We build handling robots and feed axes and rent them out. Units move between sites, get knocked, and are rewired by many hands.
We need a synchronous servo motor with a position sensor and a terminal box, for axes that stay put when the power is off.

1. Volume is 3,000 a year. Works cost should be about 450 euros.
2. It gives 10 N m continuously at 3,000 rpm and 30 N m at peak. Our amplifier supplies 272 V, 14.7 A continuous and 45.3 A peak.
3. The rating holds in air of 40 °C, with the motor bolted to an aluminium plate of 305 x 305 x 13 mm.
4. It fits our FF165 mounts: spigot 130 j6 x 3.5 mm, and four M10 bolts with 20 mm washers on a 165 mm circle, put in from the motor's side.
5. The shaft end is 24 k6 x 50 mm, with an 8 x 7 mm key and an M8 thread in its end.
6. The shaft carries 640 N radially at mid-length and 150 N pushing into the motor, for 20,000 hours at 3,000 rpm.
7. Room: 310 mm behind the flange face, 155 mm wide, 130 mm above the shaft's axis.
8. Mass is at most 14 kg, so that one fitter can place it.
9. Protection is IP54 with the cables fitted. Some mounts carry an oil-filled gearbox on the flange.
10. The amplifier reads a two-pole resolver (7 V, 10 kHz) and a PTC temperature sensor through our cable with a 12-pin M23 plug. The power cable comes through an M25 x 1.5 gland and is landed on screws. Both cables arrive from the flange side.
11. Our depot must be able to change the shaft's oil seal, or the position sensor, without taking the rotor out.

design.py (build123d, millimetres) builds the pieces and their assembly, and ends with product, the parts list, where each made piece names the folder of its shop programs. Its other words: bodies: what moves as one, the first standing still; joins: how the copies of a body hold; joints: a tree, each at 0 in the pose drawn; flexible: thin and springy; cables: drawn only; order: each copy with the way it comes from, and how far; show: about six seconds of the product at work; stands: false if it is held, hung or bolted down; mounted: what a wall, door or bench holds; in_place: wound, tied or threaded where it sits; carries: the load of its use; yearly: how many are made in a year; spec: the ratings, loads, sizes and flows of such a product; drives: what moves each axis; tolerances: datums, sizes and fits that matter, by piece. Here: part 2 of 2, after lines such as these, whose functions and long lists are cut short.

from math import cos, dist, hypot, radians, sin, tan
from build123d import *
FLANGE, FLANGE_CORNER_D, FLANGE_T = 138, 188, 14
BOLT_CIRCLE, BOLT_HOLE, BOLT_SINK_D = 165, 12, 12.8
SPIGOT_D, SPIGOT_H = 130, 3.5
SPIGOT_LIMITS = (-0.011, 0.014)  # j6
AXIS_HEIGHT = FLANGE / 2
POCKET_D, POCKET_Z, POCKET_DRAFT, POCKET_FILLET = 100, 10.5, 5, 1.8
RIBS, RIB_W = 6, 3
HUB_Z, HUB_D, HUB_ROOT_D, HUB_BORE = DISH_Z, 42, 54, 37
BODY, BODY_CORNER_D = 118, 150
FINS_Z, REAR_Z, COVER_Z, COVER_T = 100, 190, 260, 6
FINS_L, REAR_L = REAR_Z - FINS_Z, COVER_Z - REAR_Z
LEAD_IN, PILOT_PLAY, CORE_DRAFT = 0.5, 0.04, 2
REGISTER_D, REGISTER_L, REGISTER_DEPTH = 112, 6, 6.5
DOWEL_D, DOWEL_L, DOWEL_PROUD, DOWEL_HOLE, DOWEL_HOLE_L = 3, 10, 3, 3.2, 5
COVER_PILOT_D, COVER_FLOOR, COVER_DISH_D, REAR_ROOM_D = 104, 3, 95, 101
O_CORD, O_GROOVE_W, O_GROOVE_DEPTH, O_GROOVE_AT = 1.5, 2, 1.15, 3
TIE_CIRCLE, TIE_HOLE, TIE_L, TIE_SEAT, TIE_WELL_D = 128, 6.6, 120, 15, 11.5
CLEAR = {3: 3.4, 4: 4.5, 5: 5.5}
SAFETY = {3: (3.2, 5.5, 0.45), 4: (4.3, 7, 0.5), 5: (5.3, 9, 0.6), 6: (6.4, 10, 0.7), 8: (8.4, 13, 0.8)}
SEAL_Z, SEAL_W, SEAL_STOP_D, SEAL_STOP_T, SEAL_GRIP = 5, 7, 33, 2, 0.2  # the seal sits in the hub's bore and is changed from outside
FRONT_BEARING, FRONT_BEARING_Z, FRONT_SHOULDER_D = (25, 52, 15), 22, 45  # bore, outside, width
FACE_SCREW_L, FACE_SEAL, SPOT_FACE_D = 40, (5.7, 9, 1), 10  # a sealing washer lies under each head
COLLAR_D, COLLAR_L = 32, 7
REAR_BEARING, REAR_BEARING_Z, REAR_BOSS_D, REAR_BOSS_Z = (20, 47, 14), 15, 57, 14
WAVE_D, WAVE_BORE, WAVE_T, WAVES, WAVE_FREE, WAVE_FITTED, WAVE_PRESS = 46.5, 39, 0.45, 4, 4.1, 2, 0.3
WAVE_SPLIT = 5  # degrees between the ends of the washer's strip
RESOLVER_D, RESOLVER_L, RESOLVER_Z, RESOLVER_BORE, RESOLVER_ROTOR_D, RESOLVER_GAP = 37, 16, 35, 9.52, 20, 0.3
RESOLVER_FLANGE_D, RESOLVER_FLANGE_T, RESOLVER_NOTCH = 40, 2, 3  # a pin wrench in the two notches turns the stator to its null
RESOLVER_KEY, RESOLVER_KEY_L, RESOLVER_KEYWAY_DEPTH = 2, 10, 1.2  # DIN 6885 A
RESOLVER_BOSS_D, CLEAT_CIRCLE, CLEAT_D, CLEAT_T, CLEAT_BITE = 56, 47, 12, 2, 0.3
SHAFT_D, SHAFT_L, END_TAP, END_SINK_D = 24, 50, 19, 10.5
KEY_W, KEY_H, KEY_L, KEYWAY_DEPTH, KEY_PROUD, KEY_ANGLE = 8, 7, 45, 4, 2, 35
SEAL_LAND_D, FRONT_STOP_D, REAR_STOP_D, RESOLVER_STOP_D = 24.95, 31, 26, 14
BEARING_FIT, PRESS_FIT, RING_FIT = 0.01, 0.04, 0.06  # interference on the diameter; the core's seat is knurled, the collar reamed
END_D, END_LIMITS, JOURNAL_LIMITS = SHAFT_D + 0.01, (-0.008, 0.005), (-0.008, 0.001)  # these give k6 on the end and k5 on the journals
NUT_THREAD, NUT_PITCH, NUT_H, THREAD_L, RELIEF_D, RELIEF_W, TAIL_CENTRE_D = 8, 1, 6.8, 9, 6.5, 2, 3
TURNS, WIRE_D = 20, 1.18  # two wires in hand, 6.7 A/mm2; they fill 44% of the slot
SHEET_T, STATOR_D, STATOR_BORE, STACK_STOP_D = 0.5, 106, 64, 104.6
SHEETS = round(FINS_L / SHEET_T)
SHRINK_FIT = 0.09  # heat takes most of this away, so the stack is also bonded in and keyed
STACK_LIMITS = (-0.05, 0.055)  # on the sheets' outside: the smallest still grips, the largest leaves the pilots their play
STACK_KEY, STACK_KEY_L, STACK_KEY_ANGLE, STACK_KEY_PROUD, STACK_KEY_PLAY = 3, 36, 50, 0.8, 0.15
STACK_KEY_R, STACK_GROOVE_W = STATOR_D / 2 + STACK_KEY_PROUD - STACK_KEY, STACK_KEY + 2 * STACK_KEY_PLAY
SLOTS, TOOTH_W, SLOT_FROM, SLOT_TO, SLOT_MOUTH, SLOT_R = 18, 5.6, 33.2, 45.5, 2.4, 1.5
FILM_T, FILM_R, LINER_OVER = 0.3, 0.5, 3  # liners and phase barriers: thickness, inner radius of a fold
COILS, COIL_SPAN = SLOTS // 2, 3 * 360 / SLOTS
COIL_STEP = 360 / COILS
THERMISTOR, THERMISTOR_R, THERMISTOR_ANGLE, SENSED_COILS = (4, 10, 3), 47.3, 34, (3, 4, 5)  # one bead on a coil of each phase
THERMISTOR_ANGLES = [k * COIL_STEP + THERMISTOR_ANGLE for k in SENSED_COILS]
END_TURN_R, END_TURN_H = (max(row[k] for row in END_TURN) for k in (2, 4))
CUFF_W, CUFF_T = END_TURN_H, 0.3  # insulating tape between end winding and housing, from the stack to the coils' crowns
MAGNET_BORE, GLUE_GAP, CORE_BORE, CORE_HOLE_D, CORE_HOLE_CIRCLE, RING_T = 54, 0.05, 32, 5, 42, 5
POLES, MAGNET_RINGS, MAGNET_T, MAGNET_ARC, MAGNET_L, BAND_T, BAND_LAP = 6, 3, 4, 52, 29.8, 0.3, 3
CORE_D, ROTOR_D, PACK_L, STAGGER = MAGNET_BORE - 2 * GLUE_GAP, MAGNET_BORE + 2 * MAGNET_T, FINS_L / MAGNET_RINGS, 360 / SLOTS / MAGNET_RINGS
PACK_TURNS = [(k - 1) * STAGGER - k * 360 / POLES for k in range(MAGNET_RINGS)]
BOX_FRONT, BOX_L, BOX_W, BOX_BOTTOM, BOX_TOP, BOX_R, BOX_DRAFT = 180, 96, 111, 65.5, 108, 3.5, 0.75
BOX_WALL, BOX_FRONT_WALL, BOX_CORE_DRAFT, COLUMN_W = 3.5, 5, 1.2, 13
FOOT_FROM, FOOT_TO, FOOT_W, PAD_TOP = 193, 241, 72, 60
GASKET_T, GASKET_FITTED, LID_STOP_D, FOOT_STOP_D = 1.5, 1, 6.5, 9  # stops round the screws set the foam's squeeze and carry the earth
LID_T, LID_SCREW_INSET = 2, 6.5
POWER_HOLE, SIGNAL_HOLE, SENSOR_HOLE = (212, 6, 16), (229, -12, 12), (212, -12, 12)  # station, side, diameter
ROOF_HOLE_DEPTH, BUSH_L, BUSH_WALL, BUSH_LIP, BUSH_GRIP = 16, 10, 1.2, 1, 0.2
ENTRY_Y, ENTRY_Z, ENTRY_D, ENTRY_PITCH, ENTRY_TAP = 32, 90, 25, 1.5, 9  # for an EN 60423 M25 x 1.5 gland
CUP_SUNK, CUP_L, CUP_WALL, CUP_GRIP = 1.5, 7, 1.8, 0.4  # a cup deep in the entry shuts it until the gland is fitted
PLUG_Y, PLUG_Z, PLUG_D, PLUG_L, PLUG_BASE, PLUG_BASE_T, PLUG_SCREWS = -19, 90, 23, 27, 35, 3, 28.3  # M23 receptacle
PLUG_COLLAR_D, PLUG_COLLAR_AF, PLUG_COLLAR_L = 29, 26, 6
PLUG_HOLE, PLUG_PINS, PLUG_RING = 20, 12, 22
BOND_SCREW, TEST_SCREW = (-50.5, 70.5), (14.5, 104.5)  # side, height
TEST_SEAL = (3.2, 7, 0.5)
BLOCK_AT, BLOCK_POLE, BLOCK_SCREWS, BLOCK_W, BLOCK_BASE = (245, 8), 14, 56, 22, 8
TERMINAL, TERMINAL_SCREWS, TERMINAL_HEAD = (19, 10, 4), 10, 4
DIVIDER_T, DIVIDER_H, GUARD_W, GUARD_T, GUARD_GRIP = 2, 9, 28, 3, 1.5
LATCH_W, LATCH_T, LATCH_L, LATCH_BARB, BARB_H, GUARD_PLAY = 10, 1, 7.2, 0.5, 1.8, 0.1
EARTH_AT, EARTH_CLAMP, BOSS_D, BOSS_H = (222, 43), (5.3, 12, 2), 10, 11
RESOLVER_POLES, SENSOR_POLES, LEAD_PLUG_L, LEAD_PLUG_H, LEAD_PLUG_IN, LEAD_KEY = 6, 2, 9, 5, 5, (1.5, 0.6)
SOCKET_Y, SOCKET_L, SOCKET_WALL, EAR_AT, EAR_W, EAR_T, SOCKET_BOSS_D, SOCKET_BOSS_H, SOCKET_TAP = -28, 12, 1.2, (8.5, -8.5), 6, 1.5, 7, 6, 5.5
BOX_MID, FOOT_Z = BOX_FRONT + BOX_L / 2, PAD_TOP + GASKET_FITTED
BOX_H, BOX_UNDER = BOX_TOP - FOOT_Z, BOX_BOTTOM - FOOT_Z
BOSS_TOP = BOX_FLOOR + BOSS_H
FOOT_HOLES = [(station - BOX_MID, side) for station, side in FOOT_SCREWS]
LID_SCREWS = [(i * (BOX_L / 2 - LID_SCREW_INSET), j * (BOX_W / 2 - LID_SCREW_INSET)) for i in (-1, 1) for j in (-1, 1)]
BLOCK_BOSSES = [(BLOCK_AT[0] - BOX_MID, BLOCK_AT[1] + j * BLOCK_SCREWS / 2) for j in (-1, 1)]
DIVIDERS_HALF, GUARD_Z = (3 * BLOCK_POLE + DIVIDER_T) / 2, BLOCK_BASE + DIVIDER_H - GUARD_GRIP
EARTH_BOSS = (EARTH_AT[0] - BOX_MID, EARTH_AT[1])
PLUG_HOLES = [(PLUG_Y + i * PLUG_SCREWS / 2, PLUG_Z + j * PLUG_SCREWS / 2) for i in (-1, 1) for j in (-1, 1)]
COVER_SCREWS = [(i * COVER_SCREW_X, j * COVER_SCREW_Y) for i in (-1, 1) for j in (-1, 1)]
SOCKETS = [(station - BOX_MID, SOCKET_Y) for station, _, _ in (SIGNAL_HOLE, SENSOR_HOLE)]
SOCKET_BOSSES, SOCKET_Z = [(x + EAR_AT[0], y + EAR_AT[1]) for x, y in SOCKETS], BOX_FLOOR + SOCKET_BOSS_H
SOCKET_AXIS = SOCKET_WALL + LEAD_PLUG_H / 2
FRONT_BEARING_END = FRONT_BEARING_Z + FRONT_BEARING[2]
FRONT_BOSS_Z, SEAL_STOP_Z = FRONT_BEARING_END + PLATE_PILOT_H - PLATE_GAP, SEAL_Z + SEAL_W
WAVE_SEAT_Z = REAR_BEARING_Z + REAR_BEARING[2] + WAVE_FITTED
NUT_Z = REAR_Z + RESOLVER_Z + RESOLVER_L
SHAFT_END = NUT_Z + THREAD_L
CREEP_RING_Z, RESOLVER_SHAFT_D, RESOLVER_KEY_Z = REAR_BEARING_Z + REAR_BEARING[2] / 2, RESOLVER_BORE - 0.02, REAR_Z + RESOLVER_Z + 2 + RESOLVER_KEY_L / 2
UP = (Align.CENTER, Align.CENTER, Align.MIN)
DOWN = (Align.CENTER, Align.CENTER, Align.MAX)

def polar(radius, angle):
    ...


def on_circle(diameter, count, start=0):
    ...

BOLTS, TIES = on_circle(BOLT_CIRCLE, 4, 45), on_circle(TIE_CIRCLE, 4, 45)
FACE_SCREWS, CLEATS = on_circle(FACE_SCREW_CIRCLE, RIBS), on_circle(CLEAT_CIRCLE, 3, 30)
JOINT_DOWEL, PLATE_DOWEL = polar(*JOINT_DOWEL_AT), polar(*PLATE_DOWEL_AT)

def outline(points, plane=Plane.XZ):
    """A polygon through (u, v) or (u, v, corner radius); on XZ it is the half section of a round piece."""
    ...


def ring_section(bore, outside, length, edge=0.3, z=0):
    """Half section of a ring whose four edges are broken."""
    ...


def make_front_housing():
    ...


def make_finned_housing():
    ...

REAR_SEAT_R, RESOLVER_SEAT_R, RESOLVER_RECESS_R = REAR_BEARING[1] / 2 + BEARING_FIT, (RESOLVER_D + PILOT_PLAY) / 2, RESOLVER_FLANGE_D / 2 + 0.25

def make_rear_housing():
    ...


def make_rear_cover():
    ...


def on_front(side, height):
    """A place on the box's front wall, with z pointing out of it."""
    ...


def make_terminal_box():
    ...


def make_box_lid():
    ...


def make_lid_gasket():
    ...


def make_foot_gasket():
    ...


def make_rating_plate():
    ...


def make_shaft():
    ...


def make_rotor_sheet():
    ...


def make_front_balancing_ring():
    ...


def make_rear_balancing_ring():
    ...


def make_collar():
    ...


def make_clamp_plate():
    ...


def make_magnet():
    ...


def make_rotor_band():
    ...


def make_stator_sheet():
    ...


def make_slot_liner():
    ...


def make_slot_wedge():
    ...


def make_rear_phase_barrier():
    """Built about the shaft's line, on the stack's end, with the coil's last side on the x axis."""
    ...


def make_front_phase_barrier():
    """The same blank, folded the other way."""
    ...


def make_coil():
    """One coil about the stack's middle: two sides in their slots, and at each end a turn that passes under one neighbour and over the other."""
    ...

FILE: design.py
# ---------------------------------------------------------------- bought parts

HEADS = {"cap": {3: (5.5, 3, 2.5), 4: (7, 4, 3), 6: (10, 6, 5)}, "button": {3: (5.7, 1.65, 2), 4: (7.6, 2.2, 2.5), 5: (9.5, 2.75, 3)},
         "pan": {3: (5.6, 2.4, 0), 4: (8, 3.1, 0), 5: (9.5, 3.7, 0)}, "sunk": {4: (8.96, 2.48, 2.5)}}  # diameter, height, key


def make_screw(kind, size, length):
    d, h, key = HEADS[kind][size]
    r, top = d / 2, 0 if kind == "sunk" else h
    head = {"cap": [(size / 2, 0), (r, 0), (r, 0.9 * h), (r - 0.1 * h, h)],
            "button": [(size / 2, 0), (r, 0), (r, 0.15 * h), (0.75 * r, 0.78 * h, 0.7 * r), (0.4 * r, h)],
            "pan": [(size / 2, 0), (r, 0), (r, h, 0.55 * h)], "sunk": [(size / 2, -h), (r, 0)]}[kind]
    with BuildPart() as screw:
        revolve(outline([(0, -length), (0.38 * size, -length), (size / 2, 0.12 * size - length), *head, (0, top)]), Axis.Z)
        with BuildSketch(Plane.XY.offset(top)):
            if key:
                RegularPolygon(key / 2, 6, major_radius=False)
            else:
                Rectangle(size, size / 4)
                Rectangle(size / 4, size)
        extrude(amount=-0.55 * h, mode=Mode.SUBTRACT)
    return screw.part


def make_washer(bore, outside, thickness):
    with BuildPart() as washer:
        Cylinder(outside / 2, thickness, align=UP)
        Hole(bore / 2)
    return washer.part


def make_nut():
    with BuildPart() as nut:
        with BuildSketch():
            RegularPolygon(13 / 2, 6, major_radius=False)
        extrude(amount=NUT_H)
        revolve(outline([(NUT_THREAD / 2, 0), (6.5, 0), (7.6, 0.8), (7.6, NUT_H - 0.8), (6.5, NUT_H), (NUT_THREAD / 2, NUT_H)]), Axis.Z, mode=Mode.INTERSECT)
    return nut.part


def make_bearing_ring(size, outer):
    bore, outside, width = size
    split = bore + 0.32 * (outside - bore)
    with BuildPart() as ring:
        revolve(ring_section(split + 0.6, outside, width) if outer else ring_section(bore, split, width), Axis.Z)
        # the balls are one ring that goes with the outer ring and runs in the inner ring's groove
        with Locations((0, 0, width / 2)):
            Torus((bore + outside) / 4, 0.15 * (outside - bore) - 0.05 * outer, mode=Mode.ADD if outer else Mode.SUBTRACT)
    return ring.part


def make_shaft_seal():
    """From its back, which carries the dust lip, to its open side and main lip."""
    r, lip = (HUB_BORE + SEAL_GRIP) / 2, SEAL_LAND_D / 2 - 0.1
    with BuildPart() as seal:
        revolve(outline([(lip + 0.1, 0), (r - 0.5, 0), (r, 0.5), (r, SEAL_W), (r - 1.5, SEAL_W), (r - 1.5, 1.8), (lip + 2.2, 1.8), (lip + 2.2, 3.5),
                         (lip + 3, 5.8), (lip + 1, 5.8), (lip, 4.8), (lip + 1, 2), (lip + 0.1, 0.4)]), Axis.Z)
    return seal.part


def make_o_ring(bore):
    with BuildPart() as ring:
        Torus((bore + O_CORD) / 2, O_CORD / 2)
    return ring.part


def make_wave_washer():
    """Drawn a little higher than the gap that it presses in, not at its free height"""
    swing = (WAVE_FITTED + WAVE_PRESS - WAVE_T) / 2
    strip = [(WAVE_BORE / 2, 0), (WAVE_D / 2, 0), (WAVE_D / 2, WAVE_T), (WAVE_BORE / 2, WAVE_T)]
    with BuildPart() as washer:
        for start in (0, 180):
            loft([outline([(r, swing * (1 + cos(radians(WAVES * a))) + t) for r, t in strip], Plane.XZ.rotated((0, 0, a)))
                  for a in (min(step, 360 - WAVE_SPLIT) for step in range(start, start + 181, 15))])
    return washer.part


def make_key():
    with BuildPart() as key:
        with BuildSketch(Plane.YZ):
            SlotOverall(KEY_L, KEY_W, rotation=90)
        extrude(amount=KEY_H)
        chamfer(key.edges().group_by(Axis.X)[-1], 0.4)
    return key.part


def make_square_key(size, length):
    with BuildPart() as key:
        with BuildSketch(Plane.YZ):
            SlotOverall(length, size, rotation=90)
        extrude(amount=size)
    return key.part


def make_dowel():
    with BuildPart() as dowel:
        Cylinder(DOWEL_D / 2, DOWEL_L, align=UP)
        chamfer(dowel.edges().filter_by(GeomType.CIRCLE), 0.3)
    return dowel.part


def make_resolver_stator():
    with BuildPart() as stator:
        revolve(ring_section(RESOLVER_ROTOR_D + 2 * RESOLVER_GAP, RESOLVER_D, RESOLVER_L), Axis.Z)
        revolve(ring_section(RESOLVER_D - 2, RESOLVER_FLANGE_D, RESOLVER_FLANGE_T, 0.2, RESOLVER_L - RESOLVER_FLANGE_T), Axis.Z)
        with Locations([(x, y, RESOLVER_L) for x, y in on_circle(RESOLVER_FLANGE_D, 2)]):
            Box(2 * RESOLVER_NOTCH, RESOLVER_NOTCH, RESOLVER_FLANGE_T, align=DOWN, mode=Mode.SUBTRACT)
    return stator.part


def make_resolver_rotor():
    with BuildPart() as rotor:
        revolve(ring_section(RESOLVER_BORE, RESOLVER_ROTOR_D, RESOLVER_L), Axis.Z)
        with Locations((RESOLVER_BORE / 2, 0)):
            Box(RESOLVER_KEY, RESOLVER_KEY + 0.02, RESOLVER_L, align=UP, mode=Mode.SUBTRACT)
    return rotor.part


def make_thermistor():
    """One bead of the triplet, in its two sleeves."""
    with BuildPart() as bead:
        Box(*THERMISTOR, align=UP)
        fillet(bead.edges().filter_by(Axis.Z), 1.5)
    return bead.part


def lead_plug_section(poles, y):
    """Two rows of contacts at 2 mm pitch, with a rib off the middle that keys them."""
    with BuildSketch(Plane.XZ.offset(-y).shift_origin((0, y, SOCKET_AXIS))) as sketch:
        Rectangle(poles + 1.5, LEAD_PLUG_H)
        with Locations((0.5, LEAD_PLUG_H / 2)):
            Rectangle(LEAD_KEY[0], 2 * LEAD_KEY[1])
    return sketch.sketch


def make_lead_plug(poles):
    with BuildPart() as plug:
        extrude(lead_plug_section(poles, -LEAD_PLUG_IN), LEAD_PLUG_L, dir=(0, 1, 0))
        chamfer(plug.edges().group_by(Axis.Y)[0], 0.25)
    return plug.part


def make_lead_socket(poles):
    """Its mouth is at the origin and looks along y; a screw holds it by its ear."""
    with BuildPart() as socket:
        with Locations((0, -SOCKET_L / 2)):
            Box(poles + 1.5 + 2 * SOCKET_WALL, SOCKET_L, 2 * SOCKET_AXIS + LEAD_KEY[1], align=UP)
        with Locations((EAR_AT[0] / 2 + EAR_W / 4, EAR_AT[1])):
            Box(EAR_AT[0] + EAR_W / 2, EAR_W, EAR_T, align=UP)
        with Locations(EAR_AT):
            Hole(CLEAR[3] / 2)
        extrude(lead_plug_section(poles, 0), LEAD_PLUG_IN, dir=(0, -1, 0), mode=Mode.SUBTRACT)
    return socket.part


def make_connector_base():
    with BuildPart() as base:
        with BuildSketch():
            RectangleRounded(PLUG_BASE, PLUG_BASE, 3.5)
        extrude(amount=PLUG_BASE_T)
        with BuildSketch(Plane.XY.offset(PLUG_BASE_T)):
            RegularPolygon(PLUG_COLLAR_AF / 2, 6, major_radius=False, rotation=30)
            Circle(PLUG_COLLAR_D / 2, mode=Mode.INTERSECT)
        extrude(amount=PLUG_COLLAR_L)
        chamfer(base.edges().group_by(Axis.Z)[-1], 0.4)
        Hole(PLUG_HOLE / 2 - 0.1)
        # groove for its O-ring
        revolve(ring_section(PLUG_RING, PLUG_RING + 2 * O_GROOVE_W, 2 * O_GROOVE_DEPTH, 0.1, -O_GROOVE_DEPTH), Axis.Z, mode=Mode.SUBTRACT)
        with GridLocations(PLUG_SCREWS, PLUG_SCREWS, 2, 2):
            Hole(CLEAR[3] / 2)
    return base.part


def make_connector_shell():
    r, neck, collar = PLUG_D / 2, PLUG_HOLE / 2 - 0.1, PLUG_BASE_T + PLUG_COLLAR_L
    crests = [p for z in range(collar + 3, collar + 8) for p in ((r, z), (r - 0.5, z + 0.5))]
    with BuildPart() as shell:
        revolve(outline([(neck - 1, -BOX_FRONT_WALL), (neck, -BOX_FRONT_WALL), (neck, collar), (r + 1, collar), (r + 1, collar + 2), (r, collar + 2),
                         *crests, (r, collar + 8), (r, PLUG_L - 0.4), (r - 0.4, PLUG_L), (r - 1.3, PLUG_L), (r - 1.3, collar + 6),
                         (neck - 1, collar + 6)]), Axis.Z)
        # the key that clocks the plug
        with Locations((r - 1.5, 0, collar + 6)):
            Box(1.4, 1.6, PLUG_L - collar - 8, align=UP)
    return shell.part


def make_connector_insert():
    face = PLUG_L - 9
    with BuildPart() as insert:
        with Locations((0, 0, -BOX_FRONT_WALL - 2)):
            Cylinder(PLUG_HOLE / 2 - 1.1, face + BOX_FRONT_WALL + 2, align=UP)
        with Locations([(x, y, face) for x, y in (*on_circle(13, PLUG_PINS - 3), *on_circle(5, 3))]):
            Cylinder(0.5, 6, align=UP)
    return insert.part


def make_terminal_block():
    """A three-pole barrier strip; each pole has a screw for the winding's lead and one for the supply's."""
    with BuildPart() as block:
        Box(BLOCK_W, BLOCK_SCREWS + 10, BLOCK_BASE, align=UP)
        with GridLocations(0, BLOCK_POLE, 1, 4):
            Box(BLOCK_W, DIVIDER_T, BLOCK_BASE + DIVIDER_H, align=UP)
        with Locations((0, 0, BLOCK_BASE)):
            with GridLocations(0, BLOCK_POLE, 1, 3):
                Box(*TERMINAL, align=DOWN, mode=Mode.SUBTRACT)
        with GridLocations(0, BLOCK_SCREWS, 1, 2):
            Hole(CLEAR[4] / 2)
        # a recess in each outer divider for the guard's latch
        with Locations((0, 0, BLOCK_BASE)):
            with GridLocations(0, 2 * DIVIDERS_HALF, 1, 2):
                Box(LATCH_W + 1, 2 * (LATCH_BARB + GUARD_PLAY), GUARD_Z - LATCH_L + BARB_H - BLOCK_BASE, align=UP, mode=Mode.SUBTRACT)
    return block.part


def make_terminal():
    with BuildPart() as terminal:
        Box(*TERMINAL, align=DOWN)
        with GridLocations(TERMINAL_SCREWS, 0, 2, 1):
            Cylinder(3.8, TERMINAL_HEAD, align=UP)
            with Locations((0, 0, TERMINAL_HEAD)):
                Box(8, 1.2, 2.4, mode=Mode.SUBTRACT)
    return terminal.part


def make_terminal_guard():
    """The block's finger guard; it snaps on to the outer dividers, and a pull takes it off."""
    inner, tip = DIVIDERS_HALF + GUARD_PLAY, DIVIDERS_HALF - LATCH_BARB
    latch = [(inner, 0), (inner, BARB_H - LATCH_L), (tip, BARB_H - LATCH_L - LATCH_BARB - GUARD_PLAY), (inner, -LATCH_L),
             (inner + LATCH_T, -LATCH_L), (inner + LATCH_T, 0)]
    with BuildPart() as guard:
        Box(GUARD_W, 3 * BLOCK_POLE + 3 * DIVIDER_T, GUARD_T, align=UP)
        fillet(guard.edges().filter_by(Axis.Z), 2)
        with GridLocations(0, BLOCK_POLE, 1, 4):
            Box(BLOCK_W + 2 * GUARD_PLAY, DIVIDER_T + 2 * GUARD_PLAY, GUARD_GRIP, align=UP, mode=Mode.SUBTRACT)
        for side in (-1, 1):
            extrude(outline([(side * y, z) for y, z in latch], Plane.YZ), LATCH_W / 2, both=True)
    return guard.part


def make_cable_bush(hole):
    r = hole / 2 + BUSH_GRIP
    with BuildPart() as bush:
        revolve(outline([(r - BUSH_WALL, -BUSH_L), (r - LEAD_IN, -BUSH_L), (r, LEAD_IN - BUSH_L), (r, 0), (hole / 2 + BUSH_LIP, 0),
                         (hole / 2 + BUSH_LIP, BUSH_WALL, 0.5), (r - BUSH_WALL, BUSH_WALL, 0.8)]), Axis.Z)
    return bush.part


def make_entry_cup():
    r = ENTRY_D / 2 + CUP_GRIP
    with BuildPart() as cup:
        revolve(outline([(0, -CUP_L), (r - LEAD_IN, -CUP_L), (r, LEAD_IN - CUP_L), (r, 0), (r - CUP_WALL, 0),
                         (r - CUP_WALL, CUP_WALL - CUP_L, 1), (0, CUP_WALL - CUP_L)]), Axis.Z)
    return cup.part


# ---------------------------------------------------------------- places

MOTOR = Plane.YZ.shift_origin((0, 0, AXIS_HEIGHT)).location
NORTH_POLES = [(FINS_Z + (row + 0.5) * PACK_L, (row - 1) * STAGGER + k * 360 / POLES) for row in range(MAGNET_RINGS) for k in range(0, POLES, 2)]


def at(station, x=0, y=0, turn=0, flip=False):
    """A place on the shaft's line; flip points the piece's z to the drive end."""
    return MOTOR * Location((x, y, station)) * Rotation(0, 0, turn) * Rotation(180 * flip, 0, 0)


def in_box(x=0, y=0, z=0):
    return Location((BOX_MID + x, y, AXIS_HEIGHT + FOOT_Z + z))


def front(place, out=0):
    return in_box() * on_front(*place) * Location((0, 0, out))


if __name__ == "__main__":
    stator_sheet, rotor_sheet, liner, wedge, coil = make_stator_sheet(), make_rotor_sheet(), make_slot_liner(), make_slot_wedge(), make_coil()
    front_barrier, rear_barrier = make_front_phase_barrier(), make_rear_phase_barrier()
    magnet, bead, dowel, terminal = make_magnet(), make_thermistor(), make_dowel(), make_terminal()
    housing_ring, cleat, face_seal = make_o_ring(REGISTER_D - 2 * O_GROOVE_DEPTH), make_washer(3.2, CLEAT_D, CLEAT_T), make_washer(*FACE_SEAL)
    cuff = make_washer(2 * END_TURN_R, 2 * (END_TURN_R + CUFF_T), CUFF_W)
    clamp_washer, box_washer, tie_washer = make_washer(*SAFETY[3]), make_washer(*SAFETY[4]), make_washer(*SAFETY[6])
    face_screw, tie_screw, cover_screw = make_screw("button", 5, FACE_SCREW_L), make_screw("cap", 6, TIE_L), make_screw("sunk", 4, 14)
    small_screw, short_screw, signal_bush = make_screw("pan", 3, 8), make_screw("pan", 3, 6), make_cable_bush(SIGNAL_HOLE[2])
    foot_screw, block_screw, lid_screw = make_screw("cap", 4, 12), make_screw("cap", 4, 16), make_screw("button", 4, 10)
    slots, stack_middle = [360 * k / SLOTS for k in range(SLOTS)], FINS_Z + FINS_L / 2
    gasket_in = (GASKET_T - GASKET_FITTED) / 2
    block, resolver_keyway = (BLOCK_AT[0] - BOX_MID, BLOCK_AT[1]), polar(RESOLVER_SHAFT_D / 2 - RESOLVER_KEYWAY_DEPTH, KEY_ANGLE)
    assembly = Compound(children=[
        at(0) * make_front_housing(),  # Front housing-1
        at(FINS_Z) * make_finned_housing(),  # Finned housing-1
        at(REAR_Z) * make_rear_housing(),  # Rear housing-1
        at(COVER_Z) * make_rear_cover(),  # Rear cover-1
        *[at(z) * housing_ring for z in (FINS_Z - O_GROOVE_AT, REAR_Z + O_GROOVE_AT)],  # Housing O-ring
        at(COVER_Z - O_GROOVE_AT) * make_o_ring(COVER_PILOT_D - 2 * O_GROOVE_DEPTH),  # Cover O-ring-1
        at(FINS_Z + DOWEL_PROUD - DOWEL_L, *JOINT_DOWEL) * dowel,  # Dowel-1
        at(REAR_Z - DOWEL_PROUD, *JOINT_DOWEL) * dowel,  # Dowel-2
        at(FRONT_BOSS_Z + DOWEL_PROUD - DOWEL_L, *PLATE_DOWEL) * dowel,  # Dowel-3
        *[at(REAR_Z + TIE_SEAT, x, y) * tie_washer for x, y in TIES],  # Tie washer
        *[at(REAR_Z + TIE_SEAT + SAFETY[6][2], x, y) * tie_screw for x, y in TIES],  # Tie screw
        *[at(COVER_Z + COVER_T, x, y) * cover_screw for x, y in COVER_SCREWS],  # Cover screw
        *[at(FINS_Z + k * SHEET_T) * stator_sheet for k in range(SHEETS)],  # Stator sheet
        at(stack_middle, *polar(STACK_KEY_R, STACK_KEY_ANGLE), turn=STACK_KEY_ANGLE) * make_square_key(STACK_KEY, STACK_KEY_L),  # Stator key-1
        *[at(FINS_Z - LINER_OVER, turn=a) * liner for a in slots],  # Slot liner
        *[at(FINS_Z - LINER_OVER, turn=a) * wedge for a in slots],  # Slot wedge
        *[at(stack_middle, turn=a) * coil for a in slots[::2]],  # Coil
        *[at(FINS_Z, turn=a + COIL_SPAN) * front_barrier for a in slots[::2]],  # Front phase barrier
        *[at(REAR_Z, turn=a + COIL_SPAN) * rear_barrier for a in slots[::2]],  # Rear phase barrier
        *[at(z) * cuff for z in (FINS_Z - CUFF_W, REAR_Z)],  # Winding tape
        *[at(REAR_Z + END_TURN_H, *polar(THERMISTOR_R, a), turn=a) * bead for a in THERMISTOR_ANGLES],  # Thermistor
        at(0, turn=KEY_ANGLE) * make_shaft(),  # Shaft-1
        at(KEY_L / 2 - SHAFT_L - KEY_PROUD, *polar(SHAFT_D / 2 - KEYWAY_DEPTH, KEY_ANGLE), turn=KEY_ANGLE) * make_key(),  # Key-1
        at(FINS_Z - RING_T) * make_front_balancing_ring(),  # Front balancing ring-1
        at(REAR_Z) * make_rear_balancing_ring(),  # Rear balancing ring-1
        *[at(FINS_Z + k * SHEET_T, turn=PACK_TURNS[k * MAGNET_RINGS // SHEETS]) * rotor_sheet for k in range(SHEETS)],  # Rotor sheet
        *[at(z, turn=a) * magnet for z, a in NORTH_POLES],  # North magnet
        *[at(z, turn=a + 360 / POLES) * magnet for z, a in NORTH_POLES],  # South magnet
        at(FINS_Z - BAND_LAP) * make_rotor_band(),  # Rotor band-1
        at(SEAL_STOP_Z, flip=True) * make_shaft_seal(),  # Shaft seal-1
        at(FRONT_BEARING_Z - COLLAR_L) * make_collar(),  # Collar-1
        at(FRONT_BEARING_Z) * make_bearing_ring(FRONT_BEARING, False),  # Front bearing inner-1
        at(FRONT_BEARING_Z) * make_bearing_ring(FRONT_BEARING, True),  # Front bearing outer-1
        at(FRONT_BEARING_END) * make_clamp_plate(),  # Clamp plate-1
        *[at(POCKET_Z, x, y) * face_seal for x, y in FACE_SCREWS],  # Face seal
        *[at(POCKET_Z, x, y, flip=True) * face_screw for x, y in FACE_SCREWS],  # Face screw
        at(REAR_Z + REAR_BEARING_Z) * make_bearing_ring(REAR_BEARING, False),  # Rear bearing inner-1
        at(REAR_Z + REAR_BEARING_Z) * make_bearing_ring(REAR_BEARING, True),  # Rear bearing outer-1
        at(REAR_Z + WAVE_SEAT_Z - WAVE_FITTED - WAVE_PRESS) * make_wave_washer(),  # Wave washer-1
        at(REAR_Z + CREEP_RING_Z) * make_o_ring(2 * (REAR_SEAT_R + O_GROOVE_DEPTH - O_CORD)),  # Bearing O-ring-1
        at(RESOLVER_KEY_Z, *resolver_keyway, turn=KEY_ANGLE) * make_square_key(RESOLVER_KEY, RESOLVER_KEY_L),  # Resolver key-1
        at(REAR_Z + RESOLVER_Z, turn=KEY_ANGLE) * make_resolver_rotor(),  # Resolver rotor-1
        at(REAR_Z + RESOLVER_Z) * make_resolver_stator(),  # Resolver stator-1
        at(NUT_Z) * make_washer(*SAFETY[8]),  # Nut washer-1
        at(NUT_Z + SAFETY[8][2]) * make_nut(),  # Resolver nut-1
        *[at(NUT_Z, x, y) * cleat for x, y in CLEATS],  # Resolver clamp
        *[at(NUT_Z + CLEAT_T, x, y) * clamp_washer for x, y in CLEATS],  # Clamp washer
        *[at(NUT_Z + CLEAT_T + SAFETY[3][2], x, y) * small_screw for x, y in CLEATS],  # Clamp screw
        in_box(z=-GASKET_FITTED - gasket_in) * make_foot_gasket(),  # Foot gasket-1
        in_box() * make_terminal_box(),  # Terminal box-1
        *[in_box(x, y, BOX_WALL) * box_washer for x, y in FOOT_HOLES],  # Foot washer
        *[in_box(x, y, BOX_WALL + SAFETY[4][2]) * foot_screw for x, y in FOOT_HOLES],  # Foot screw
        in_box(POWER_HOLE[0] - BOX_MID, POWER_HOLE[1], BOX_WALL) * make_cable_bush(POWER_HOLE[2]),  # Power bush-1
        *[in_box(station - BOX_MID, side, BOX_WALL) * signal_bush for station, side, _ in (SIGNAL_HOLE, SENSOR_HOLE)],  # Signal bush
        in_box(*SOCKETS[0], SOCKET_Z) * make_lead_socket(RESOLVER_POLES),  # Resolver socket-1
        in_box(*SOCKETS[0], SOCKET_Z) * make_lead_plug(RESOLVER_POLES),  # Resolver plug-1
        in_box(*SOCKETS[1], SOCKET_Z) * make_lead_socket(SENSOR_POLES),  # Thermistor socket-1
        in_box(*SOCKETS[1], SOCKET_Z) * make_lead_plug(SENSOR_POLES),  # Thermistor plug-1
        *[in_box(x, y, SOCKET_Z + EAR_T) * short_screw for x, y in SOCKET_BOSSES],  # Socket screw
        in_box(*block, BOSS_TOP) * make_terminal_block(),  # Terminal block-1
        in_box(*block, BOSS_TOP + GUARD_Z) * make_terminal_guard(),  # Terminal guard-1
        *[in_box(block[0], block[1] + k * BLOCK_POLE, BOSS_TOP + BLOCK_BASE) * terminal for k in (-1, 0, 1)],  # Terminal
        *[in_box(x, y, BOSS_TOP + BLOCK_BASE) * box_washer for x, y in BLOCK_BOSSES],  # Block washer
        *[in_box(x, y, BOSS_TOP + BLOCK_BASE + SAFETY[4][2]) * block_screw for x, y in BLOCK_BOSSES],  # Block screw
        in_box(*EARTH_BOSS, BOSS_TOP) * make_washer(*EARTH_CLAMP),  # Earth clamp-1
        in_box(*EARTH_BOSS, BOSS_TOP + EARTH_CLAMP[2]) * make_washer(*SAFETY[5]),  # Earth washer-1
        in_box(*EARTH_BOSS, BOSS_TOP + EARTH_CLAMP[2] + SAFETY[5][2]) * make_screw("pan", 5, 10),  # Earth screw-1
        front((ENTRY_Y, ENTRY_Z), -CUP_SUNK) * make_entry_cup(),  # Entry cup-1

        front((PLUG_Y, PLUG_Z), O_GROOVE_DEPTH / 2) * make_o_ring(PLUG_RING),  # Connector O-ring-1
        front((PLUG_Y, PLUG_Z)) * make_connector_base(),  # Connector base-1
        front((PLUG_Y, PLUG_Z)) * make_connector_shell(),  # Connector shell-1
        front((PLUG_Y, PLUG_Z)) * make_connector_insert(),  # Connector insert-1
        *[front(place, PLUG_BASE_T) * small_screw for place in PLUG_HOLES],  # Connector screw
        front(TEST_SCREW) * make_washer(*TEST_SEAL),  # Test port seal-1
        front(TEST_SCREW, TEST_SEAL[2]) * short_screw,  # Test port screw-1
        front(BOND_SCREW) * make_screw("pan", 4, 6),  # Bonding screw-1
        in_box(z=BOX_H - gasket_in) * make_lid_gasket(),  # Lid gasket-1
        in_box(z=BOX_H + GASKET_FITTED) * make_box_lid(),  # Box lid-1
        *[in_box(x, y, BOX_H + GASKET_FITTED + LID_T) * lid_screw for x, y in LID_SCREWS],  # Lid screw
        Location((stack_middle, BODY / 2, AXIS_HEIGHT), (-90, 0, 0)) * make_rating_plate(),  # Rating plate-1
    ])


def copies(name, count):
    return [f"{name}-{k + 1}" for k in range(count)]


def made(folder, material, finish):
    return {"folder": folder, "material": material, "finish": finish}


def bought(name, finish, **more):
    return {"bought": name, "finish": finish, **more}


def safety_washer(size):
    return bought("ribbed safety washer {} x {} x {}".format(*SAFETY[size]), "blackened steel", material="spring steel")


def magnet_arc(pole):
    return bought(f"NdFeB arc magnet N42UH, R{MAGNET_BORE // 2} x R{ROTOR_D // 2} x {MAGNET_L}, {MAGNET_ARC} degrees, magnetised, {pole} pole outside",
                  "nickel", material="steel", grams=23.5)


BLACK, REARWARD, FORWARD, ABOVE = "#1c1c1e paint", [1, 0, 0], [-1, 0, 0], [0, 0, 1]
RESOLVER = "brushless resolver size 15 with flange, two poles, 7 V 10 kHz, ratio 0.5"
CONNECTOR = "M23 signal receptacle, 12 pins, with square base"
BLOCK = "barrier terminal block, 3 poles, 600 V 50 A"
STATOR_SHEETS, ROTOR_SHEETS, RINGS = copies("Stator sheet", SHEETS), copies("Rotor sheet", SHEETS), ["Front balancing ring-1", "Rear balancing ring-1"]
# each magnet with its station and angle
MAGNETS = {f"{name}-{k + 1}": (z, a + turn) for name, turn in (("North magnet", 0), ("South magnet", 360 / POLES)) for k, (z, a) in enumerate(NORTH_POLES)}
LINERS, WEDGES, WINDING = copies("Slot liner", SLOTS), copies("Slot wedge", SLOTS), copies("Coil", COILS)
FRONT_BARRIERS, REAR_BARRIERS = copies("Front phase barrier", COILS), copies("Rear phase barrier", COILS)
BEADS, CUFFS, BUSHES = copies("Thermistor", 3), copies("Winding tape", 2), ["Power bush-1", *copies("Signal bush", 2)]


def put(names, way, travel):
    return {"put": [names] if isinstance(names, str) else names, "from": way, "travel": travel}


def spot(station, side, height):
    return [station, side, AXIS_HEIGHT + height]


def cable(diameter, colour, points):
    """A lead through points on the frame; at each it follows the circle through that point and its neighbours."""
    chords = [Vector(b) - Vector(a) for a, b in zip(points, points[1:])]
    ways = [chords[0], *(a / a.length ** 2 + b / b.length ** 2 for a, b in zip(chords, chords[1:])), chords[-1]]
    return {"d": diameter, "finish": f"{colour} plastic", "through": [["frame", point, list(way.normalized())] for point, way in zip(points, ways)]}


def over_winding(radius, start, end, lifts=(0, 0)):
    """Points along the rear end winding; lifts are those of the first and the last over the coils' crowns."""
    count = max(round(abs(end - start) / 15), 2)
    heights = [lifts[0], *[LEAD_LIFT] * (count - 1), lifts[1]]
    return [spot(REAR_Z + END_TURN_H + lift, *polar(radius, start + (end - start) * k / count)) for k, lift in enumerate(heights)]


def arc(centre, radius, start, end):
    """(u, v) along an arc, at every 45 degrees."""
    step = 45 if end > start else -45
    return [(centre[0] + u, centre[1] + v) for u, v in (polar(radius, a) for a in range(start, end + step, step))]


def to_terminal(pole):
    """Through the roof; then under the block and round to the rear screw of a pole."""
    side, y = POWER_HOLE[1] + 3.2 * pole, BLOCK_AT[1] + pole * BLOCK_POLE
    top, back = FOOT_Z + BOSS_TOP + BLOCK_BASE + TERMINAL_HEAD / 2, BLOCK_AT[0] + BLOCK_W / 2 + 1
    rise = [spot(u, side, v) for u, v in arc((LEAD_STATION + LEAD_BEND, FOOT_Z + BOX_WALL - 1), LEAD_BEND, 180, 90)]
    loop = [spot(u, y, v) for u, v in arc((back, top - LOOP_R), LOOP_R, -90, 90)]
    return [spot(LEAD_STATION, side, PAD_TOP - 2), *rise, spot(BLOCK_AT[0], y, top - 2 * LOOP_R), *loop, spot(BLOCK_AT[0] + TERMINAL_SCREWS / 2 + 3.8, y, top)]


def from_resolver(side, height):
    """From the back of the resolver's stator, in a bow clear of the nut, to the hole in the roof."""
    bow = [spot(u, side - (v - height) / 5, v) for u, v in arc((NUT_Z + 2, height + LEAD_BEND), LEAD_BEND, -90, 45)]
    rise = [spot(u, SIGNAL_HOLE[1], v) for u, v in arc((SIGNAL_HOLE[0] + LEAD_BEND, PAD_TOP - 8), LEAD_BEND, 240, 195)]
    return [spot(NUT_Z, side, height), *bow, *rise]


def to_plug(station, side):
    """Up through a hole in the roof, and over to the back of the lead's plug."""
    height, back = FOOT_Z + SOCKET_Z + SOCKET_AXIS, SOCKET_Y - LEAD_PLUG_IN + LEAD_PLUG_L
    bend = side - back - 1
    return [spot(station, side, PAD_TOP), *(spot(station, u, v) for u, v in arc((back + 1, height - bend), bend, 0, 90)), spot(station, back, height)]


def receptacle_tail(station, bend, pin):
    """From the back of a socket, along the box's side and up to the back of the receptacle."""
    start, end, back = FOOT_Z + SOCKET_Z + SOCKET_AXIS, PLUG_Z + pin, SOCKET_Y - SOCKET_L
    plan = [(station, back), *arc((station - bend, back), bend, -45, -180), *arc((station - 3 * bend, PLUG_Y - bend), bend, 0, 90)]
    rise = [0, 0, 0.2, 0.5, 0.8, 1, 1, 1]
    return [*(spot(u, v, start + (end - start) * part) for (u, v), part in zip(plan, rise)), spot(BOX_FRONT + BOX_FRONT_WALL + 2, PLUG_Y, end)]


LEAD_R, LEAD_LIFT, LEAD_BEND, LOOP_R = 46.3, 1.6, 12, 9
LEAD_STATION = REAR_Z + END_TURN_H + LEAD_LIFT
PHASES = [("black", 39), ("brown", 41.3), ("blue", 43.6)]  # colour, and the radius on which its links lie

product = {
    "name": "Synchronous servo motor",
    "yearly": 3000,
    "pieces": {
        # the whole face of the flange is masked and stays bare, not only the hollow faces
        "Front housing": {**made("front_housing", "aluminium A356", BLACK), "inside": "aluminium"},
        "Finned housing": made("finned_housing", "aluminium 6063-T6", BLACK),
        "Rear housing": made("rear_housing", "aluminium A356", BLACK),
        "Rear cover": made("rear_cover", "aluminium A380", BLACK),
        "Terminal box": made("terminal_box", "aluminium A380", BLACK),
        "Box lid": made("box_lid", "aluminium A380", BLACK),
        "Lid gasket": made("lid_gasket", "foam", "black rubber"),
        "Foot gasket": made("foot_gasket", "foam", "black rubber"),
        "Rating plate": made("rating_plate", "aluminium 5052-H32", "aluminium"),
        "Shaft": {**made("shaft", "steel C45", "steel"), "threads": [{"male": True, "d": NUT_THREAD, "pitch": NUT_PITCH, "from": [0, 0, NUT_Z - 0.5],
                                                                      "to": [0, 0, SHAFT_END]}]},
        "Collar": made("collar", "steel C45", "steel"),
        "Clamp plate": made("clamp_plate", "mild steel S235", "zinc steel"),
        "Front balancing ring": made("front_balancing_ring", "aluminium 6061-T6", "aluminium"),
        "Rear balancing ring": made("rear_balancing_ring", "aluminium 6061-T6", "aluminium"),
        "Rotor sheet": made("rotor_sheet", "electrical steel M400-50A", "steel"),
        "Stator sheet": made("stator_sheet", "electrical steel M400-50A", "steel"),
        "Slot liner": {**made("slot_liner", "PET", "white plastic"), "flexible": True},
        "Slot wedge": made("slot_wedge", "PET", "white plastic"),
        "Front phase barrier": made("front_phase_barrier", "PET", "white plastic"),
        "Rear phase barrier": made("rear_phase_barrier", "PET", "white plastic"),
        "Coil": bought(f"enamelled copper wire, grade 2, 2 x {WIRE_D} mm in hand, {TURNS} turns", "copper", material="copper", grams=130),
        "Winding tape": bought(f"glass-cloth insulating tape, class F, {CUFF_W} wide", "white plastic", material="glass fibre", grams=3),
        "Stator key": bought("parallel key DIN 6885 A 3 x 3 x 36", "steel", material="steel C45", grams=2.5),
        "North magnet": magnet_arc("north"),
        "South magnet": magnet_arc("south"),
        "Rotor band": bought("glass-fibre banding tape, resin-impregnated", "#d8c890 plastic", material="glass fibre", grams=10),
        "Thermistor": bought("bead of a PTC thermistor triplet DIN 44082, 140 C, double-sleeved for reinforced insulation, 4 kV", "blue plastic", grams=0.3),
        # both bearings have C3 play and FKM seals on both sides, and are filled for life with polyurea-ester grease for 160 C
        "Front bearing inner": bought("BEARING 6205", "steel"),
        "Front bearing outer": bought("BEARING 6205", "steel"),
        "Rear bearing inner": bought("BEARING 6204", "steel"),
        "Rear bearing outer": bought("BEARING 6204", "steel"),
        # its long travel keeps the preload when the bearings' play is taken up and the warm housing outgrows the shaft
        "Wave washer": bought(f"wave spring washer {WAVE_BORE} x {WAVE_D} x {WAVE_T}, split, of hard flat wire, {WAVES} waves, free height {WAVE_FREE}, "
                              "71 N/mm, 150 N as fitted",
                              "blackened steel", material="spring steel", flexible=True, grams=2),
        # its main lip looks toward the drive end and holds a gearbox's oil; the room between its lips is filled with grease
        "Shaft seal": bought("radial shaft seal type AS, 25 x 37 x 7, FKM", "black rubber", material="rubber FKM", grams=7),
        # these three are drawn as they lie in their grooves, 1.6% off their free size
        "Housing O-ring": bought("O-ring 108 x 1.5, FKM 75", "black rubber", material="rubber FKM"),
        "Cover O-ring": bought("O-ring 100 x 1.5, FKM 75", "black rubber", material="rubber FKM"),
        "Bearing O-ring": bought("O-ring 47 x 1.5, FKM 75", "black rubber", material="rubber FKM"),
        "Connector O-ring": bought("ORING 22x1.5", "black rubber"),
        "Face seal": bought("bonded sealing washer 5.7 x 9 x 1, FKM", "zinc steel", material="steel"),
        "Test port seal": bought("NYLON M3", "black plastic"),
        "Entry cup": bought("sealing cup for an M25 entry", "black rubber", material="rubber EPDM", grams=2),
        "Key": bought("parallel key DIN 6885 A 8 x 7 x 45", "steel", material="steel C45", grams=19),
        "Dowel": bought(f"ISO2338 {DOWEL_D}x{DOWEL_L}", "steel"),
        "Resolver key": bought("parallel key DIN 6885 A 2 x 2 x 10", "steel", material="steel C45", grams=0.3),
        "Resolver stator": bought(RESOLVER, "steel", grams=45),
        "Resolver rotor": bought(RESOLVER, "steel", grams=20),
        "Resolver nut": bought("ISO4032 M8x1", "zinc steel"),
        "Resolver clamp": bought("servo clamp washer 3.2 x 12 x 2", "zinc steel", material="steel", grams=2),
        "Terminal block": bought(BLOCK, "black plastic", material="bakelite", grams=22),
        "Terminal": bought(BLOCK, "brass", material="brass", grams=9),
        "Terminal guard": bought("finger guard for a three-pole barrier terminal block", "clear", material="PC", grams=5),
        "Power bush": bought("cable bush for a 16 mm hole", "black rubber", material="silicone", grams=0.8),
        "Signal bush": bought("cable bush for a 12 mm hole", "black rubber", material="silicone", grams=0.6),
        "Resolver plug": bought("keyed crimp plug, 6 poles, 2 mm pitch, friction lock, 125 C", "white plastic", material="PBT-GF30 V0", grams=0.5),
        "Resolver socket": bought("keyed crimp socket with ear, 6 poles, 2 mm pitch, 125 C", "white plastic", material="PBT-GF30 V0", grams=1),
        "Thermistor plug": bought("keyed crimp plug, 2 poles, 2 mm pitch, friction lock, 125 C", "white plastic", material="PBT-GF30 V0", grams=0.3),
        "Thermistor socket": bought("keyed crimp socket with ear, 2 poles, 2 mm pitch, 125 C", "white plastic", material="PBT-GF30 V0", grams=0.7),
        "Connector base": bought(CONNECTOR, BLACK, material="zinc", grams=25),
        "Connector shell": bought(CONNECTOR, "chrome", material="brass", grams=22),
        "Connector insert": bought(CONNECTOR, "#d9d2b0 plastic", material="PBT-GF30 V0", grams=10),
        "Earth clamp": bought("earth clamp washer M5", "brass", material="brass", grams=2),
        "Clamp washer": safety_washer(3),
        "Foot washer": safety_washer(4),
        "Block washer": safety_washer(4),
        "Earth washer": safety_washer(5),
        "Tie washer": safety_washer(6),
        "Nut washer": safety_washer(8),
        # face, cover, connector and lid screws go in with thread locker, which also seals them; tie screws take 8 N m, face screws 2.2
        "Tie screw": bought("ISO4762 M6x120", "blackened steel"),
        "Face screw": bought(f"ISO7380 M5x{FACE_SCREW_L}", "blackened steel"),
        "Cover screw": bought("ISO10642 M4x14", "blackened steel"),
        "Clamp screw": bought("ISO7045 M3x8", "zinc steel"),
        "Socket screw": bought("ISO7045 M3x6", "zinc steel"),
        "Foot screw": bought("ISO4762 M4x12", "zinc steel"),
        "Block screw": bought("ISO4762 M4x16", "zinc steel"),
        "Earth screw": bought("ISO7045 M5x10", "zinc steel"),
        "Connector screw": bought("ISO7045 M3x8", "blackened steel"),
        "Test port screw": bought("ISO7045 M3x6", "blackened steel"),
        "Bonding screw": bought("ISO7045 M4x6", "blackened steel"),
        "Lid screw": bought("ISO7380 M4x10", "blackened steel"),
    },
    "bodies": {
        "frame": ["Front housing-1"],
        "rotor": ["Shaft-1", "Key-1", "Collar-1", "Front bearing inner-1", "Rear bearing inner-1", "Rotor band-1", "Resolver rotor-1", "Resolver nut-1",
                  "Nut washer-1", "Resolver key-1", *RINGS, *ROTOR_SHEETS, *MAGNETS],
    },
    "joins": [
        # the stack is shrunk into the warm housing with retaining compound, not pressed
        *[[sheet, "Finned housing-1", "press"] for sheet in STATOR_SHEETS],
        *[[sheet, "Shaft-1", "press"] for sheet in ROTOR_SHEETS],
        *[[name, "Shaft-1", "press"] for name in ("Collar-1", "Key-1", "Resolver key-1", "Front bearing inner-1", "Rear bearing inner-1", *RINGS)],
        *[[name, "Front housing-1", "press"] for name in ("Shaft seal-1", "Dowel-1", "Dowel-3")],
        ["Dowel-2", "Rear housing-1", "press"],
        # the compound fills the key's groove; the varnish that also holds the key in the sheets' notches is left out
        ["Stator key-1", "Finned housing-1", "glue"],
        *[[magnet, ROTOR_SHEETS[round((z - FINS_Z) / SHEET_T)], "glue"] for magnet, (z, _) in MAGNETS.items()],
        *[["Rotor band-1", name, "glue"] for name in (*MAGNETS, *RINGS)],
        # the sheets are bonded by their baking varnish, and the dip varnish bonds all that lies in the slots
        *[[a, b, "glue"] for stack in (STATOR_SHEETS, ROTOR_SHEETS) for a, b in zip(stack, stack[1:])],
        *[[liner, STATOR_SHEETS[0], "glue"] for liner in LINERS],
        *[[coil, films[(2 * k + side) % SLOTS], "glue"] for k, coil in enumerate(WINDING) for side in (0, 3) for films in (LINERS, WEDGES)],
        *[[barriers[k], WINDING[(k + 1) % COILS], "glue"] for barriers in (FRONT_BARRIERS, REAR_BARRIERS) for k in range(COILS)],
        *[[bead, WINDING[k], "glue"] for bead, k in zip(BEADS, SENSED_COILS)],
        *[[name, "Coil-4", "glue"] for name in CUFFS],
        # the block is bought with its terminals moulded in, and the connector ready assembled
        *[[terminal, "Terminal block-1", "press"] for terminal in copies("Terminal", 3)],
        *[[name, "Connector shell-1", "press"] for name in ("Connector base-1", "Connector insert-1")],
        *[[f"{name} plug-1", f"{name} socket-1", "press"] for name in ("Resolver", "Thermistor")],
        ["Terminal guard-1", "Terminal block-1", "snap"],
        ["Entry cup-1", "Terminal box-1", "press"],
        *[[bush, "Rear housing-1", "press"] for bush in BUSHES],
        ["Rating plate-1", "Finned housing-1", "glue"],
    ],
    "joints": [{"name": "shaft", "type": "hinge", "on": "frame", "moves": "rotor", "at": [0, 0, AXIS_HEIGHT], "axis": [1, 0, 0]}],
    "drives": [{"joint": "shaft", "by": ["Coil-1", "North magnet-1"], "rated": 10, "peak": 30, "speed": 18000, "brake": False}],
    # Power: the amplifier's three phases, 272 V, 14.7 A continuous and 45.3 A peak, come through the installer's gland in the M25 entry to the
    #   front screws of the terminal block (50 A), and their earth to the earth screw. Leads U, V and W (2.5 mm2, PTFE) go from the rear screws
    #   to coils 1, 2 and 3; links join every third coil; coils 7, 8 and 9 meet in the star point.
    #   The leads lie outside the links and cross none; 6 mm stay free between them and the bearing's wall.
    # Resolver: 7 V, 10 kHz, 50 mA from the amplifier's resolver input; excitation, sine and cosine, six cores, from pins 1 to 6 of the M23
    #   connector through the 6-pole socket and plug.
    # Thermistors: 2.5 V, 1 mA from the amplifier's temperature input, from pins 7 and 8 through the 2-pole socket and plug to three beads in
    #   series, on coils 4 (U), 5 (V) and 6 (W). Their two PTFE cores lie in a glass-silicone sleeve, and leave by a hole of their own.
    # Leads, links and beads are laced to the end winding; the thermistors' two cores and the resolver's six are each drawn as one cable
    "cables": [
        cable(2.8, PHASES[0][0], [*over_winding(LEAD_R, 35, 62, (1, LEAD_LIFT)), spot(LEAD_STATION, 12.5, 48), *to_terminal(1)]),
        cable(2.8, PHASES[1][0], [spot(LEAD_STATION - 0.4, POWER_HOLE[1], LEAD_R), *to_terminal(0)]),
        cable(2.8, PHASES[2][0], [*over_winding(LEAD_R, 116, 100, (1, LEAD_LIFT)), spot(LEAD_STATION, 0, 50.5), *to_terminal(-1)]),
        *[cable(2.2, PHASES[k % 3][0], over_winding(PHASES[k % 3][1], COIL_STEP * k + 46, COIL_STEP * (k + 3) + 38)) for k in range(COILS - 3)],
        *[cable(2.2, "white", over_winding(LEAD_R, COIL_STEP * k + 36, COIL_STEP * (k + 1) + 36)) for k in (COILS - 3, COILS - 2)],
        *[cable(2.4, "yellow", over_winding(THERMISTOR_R, a + 6, b - 6, (LEAD_LIFT, LEAD_LIFT))) for a, b in zip(THERMISTOR_ANGLES, THERMISTOR_ANGLES[1:])],
        cable(2.4, "yellow", [spot(LEAD_STATION, *polar(THERMISTOR_R, THERMISTOR_ANGLES[0] - 6)), spot(LEAD_STATION, *polar(49.5, 128)),
                              spot(LEAD_STATION, -20, 46), spot(LEAD_STATION - 0.5, -13.8, 52), *to_plug(*SENSOR_HOLE[:2])]),
        cable(3.2, "grey", [*from_resolver(-3, 14), *to_plug(*SIGNAL_HOLE[:2])]),
        cable(2.4, "yellow", receptacle_tail(SENSOR_HOLE[0], 7.5, -4)),
        cable(3.2, "grey", receptacle_tail(SIGNAL_HOLE[0], 9.7, 2)),
    ],
    "order": [
        # both cores are stacked on pins and baked into packs, which are handled as one from then on
        {"group": "stator", "steps": [
            {"put": STATOR_SHEETS[:1]}, *[put(sheet, REARWARD, 1) for sheet in STATOR_SHEETS[1:]], put("Stator key-1", [0, *polar(1, STACK_KEY_ANGLE)], 10),
            put(LINERS, REARWARD, 100),
            *[step for k in reversed(range(COILS))
              for step in (put(FRONT_BARRIERS[k], FORWARD, 30), put(REAR_BARRIERS[k], REARWARD, 30), {"put": [WINDING[k]], "in_place": "wound"})],
            put(WEDGES, REARWARD, 125), put(BEADS, REARWARD, 10), *[{"put": [cuff], "in_place": "wound"} for cuff in CUFFS]]},
        {"group": "rear end", "steps": [
            {"put": ["Rear housing-1"]}, put("Dowel-2", FORWARD, 15), put("Wave washer-1", FORWARD, 35), put("Bearing O-ring-1", FORWARD, 30)]},
        # the leads are fed through the roof before the rotor goes in, while they can be seen through the bore
        {"group": "wound housing", "steps": [
            {"put": ["Finned housing-1"]}, put("@stator", FORWARD, 130), put("Housing O-ring-1", FORWARD, 35), put("Housing O-ring-2", REARWARD, 35),
            put("@rear end", REARWARD, 40)]},
        {"group": "rotor pack", "steps": [{"put": ROTOR_SHEETS[:1]}, *[put(sheet, REARWARD, 1) for sheet in ROTOR_SHEETS[1:]]]},
        # the fixed bearing is clamped in the open housing, where the plate is in reach
        {"group": "front end", "steps": [
            {"put": ["Front housing-1"]}, put(["Dowel-1", "Dowel-3"], REARWARD, 70), put(["Front bearing inner-1", "Front bearing outer-1"], REARWARD, 85),
            put("Clamp plate-1", REARWARD, 70), put(copies("Face seal", RIBS), FORWARD, 20), put(copies("Face screw", RIBS), FORWARD, 55)]},
        # everything that is pressed on the shaft goes on while the shaft itself stands in the press's nest
        {"group": "rotor", "steps": [
            {"put": ["Shaft-1"]}, put("@rotor pack", REARWARD, 155), put(RINGS[0], FORWARD, 155), put(RINGS[1], REARWARD, 65),
            *[put(magnet, [0, *polar(1, angle)], 10) for magnet, (_, angle) in MAGNETS.items()], {"put": ["Rotor band-1"], "in_place": "wound"},
            put(["Rear bearing inner-1", "Rear bearing outer-1"], REARWARD, 50), put("Resolver key-1", [0, *polar(1, KEY_ANGLE)], 10),
            # A tube under the shoulder behind the rear journal is the anvil, clear of that bearing. A sleeve through the hub presses the front
            # bearing on by its inner ring, and then the collar, so that no balls take the load.
            put("@front end", FORWARD, 155), put("Collar-1", FORWARD, 75)]},
        {"put": ["@rotor"]},
        # a guide rod on the shaft's tail thread runs in a bush in the resolver's seat, and centres the rotor before its magnets reach the stack
        put("@wound housing", REARWARD, 185),
        put(copies("Tie washer", 4), REARWARD, 60),
        put(copies("Tie screw", 4), REARWARD, 180),
        put("Shaft seal-1", FORWARD, 65),
        put(["Resolver rotor-1", "Resolver stator-1"], REARWARD, 40),
        put("Nut washer-1", REARWARD, 25),
        put("Resolver nut-1", REARWARD, 25),
        put(copies("Resolver clamp", 3), REARWARD, 25),
        put(copies("Clamp washer", 3), REARWARD, 25),
        put(copies("Clamp screw", 3), REARWARD, 30),
        put("Foot gasket-1", ABOVE, 10),
        put("Terminal box-1", ABOVE, 20),
        put([*copies("Foot washer", 4), *BUSHES], ABOVE, 60),
        put(copies("Foot screw", 4), ABOVE, 60),
        put(["Terminal block-1", *copies("Terminal", 3)], ABOVE, 40),
        put([*copies("Block washer", 2), "Earth clamp-1"], ABOVE, 45),
        put([*copies("Block screw", 2), "Earth washer-1"], ABOVE, 45),
        put(["Earth screw-1", "Terminal guard-1"], ABOVE, 45),
        {"group": "connector", "steps": [{"put": ["Connector base-1", "Connector shell-1", "Connector insert-1"]}, put("Connector O-ring-1", REARWARD, 15)]},
        put("@connector", FORWARD, 20),
        # the receptacle's tails and their sockets are crimped on the bench, and go in through its hole
        put(["Resolver socket-1", "Thermistor socket-1"], ABOVE, 40),
        put(copies("Socket screw", 2), ABOVE, 45),
        *[{"put": [plug], "path": [[0, LEAD_PLUG_IN + 1, 0], [0, 0, 40]]} for plug in ("Resolver plug-1", "Thermistor plug-1")],
        put(["Entry cup-1", "Test port seal-1"], FORWARD, 15),
        put([*copies("Connector screw", 4), "Test port screw-1", "Bonding screw-1"], FORWARD, 15),
        # phasing: direct current locks the rotor, the resolver's stator is turned to its null, and its clamps are tightened
        put("Cover O-ring-1", REARWARD, 10),
        put("Rear cover-1", REARWARD, 15),
        put(copies("Cover screw", 4), REARWARD, 20),
        put("Lid gasket-1", ABOVE, 10),
        put("Box lid-1", ABOVE, 10),
        put(copies("Lid screw", 4), ABOVE, 15),
        put("Key-1", [0, *polar(1, KEY_ANGLE)], 10),
        put("Rating plate-1", [0, 1, 0], 10),
    ],
    "show": [{"move": {"shaft": 90}, "seconds": 0.8}, {"move": {"shaft": -180}, "seconds": 1.2}, {"move": {"shaft": 1080}, "seconds": 2.5, "steady": True},
             {"move": {"shaft": 720}, "seconds": 1.5}],
    "carries": [{"on": ["Shaft-1"], "newtons": 640}],
    "spec": {"grams": 11000, "size": [BOX_FRONT + BOX_L + SHAFT_L, FLANGE, None], "volts": 272, "ip": 54,
             "mates": [["Front housing-1", f"PCD {BOLT_CIRCLE}"], ["Terminal box-1", "M25x1.5"], ["Shaft-1", "M8"]],
             "loads": [{"joint": "shaft", "newton_metres": 30}, {"on": "Shaft-1", "newtons": 150, "way": REARWARD, "at": [-SHAFT_L, 0, AXIS_HEIGHT]}]},
    "tolerances": {
        "Front housing": {"features": [{"at": [SPIGOT_D / 2, 0, -SPIGOT_H / 2], "size": list(SPIGOT_LIMITS)}]},
        "Shaft": {"features": [{"at": [-END_D / 2, 0, -SHAFT_L / 2], "size": list(END_LIMITS)},
                               *[{"at": [(bore + BEARING_FIT) / 2, 0, z + width / 2], "size": list(JOURNAL_LIMITS)}
                                 for (bore, _, width), z in ((FRONT_BEARING, FRONT_BEARING_Z), (REAR_BEARING, REAR_Z + REAR_BEARING_Z))]]},
        "Stator sheet": {"features": [{"at": [(STATOR_D + SHRINK_FIT) / 2, 0, SHEET_T / 2], "size": list(STACK_LIMITS)}]},
    },
    "stands": False,
    "mounted": ["Front housing-1"],
}
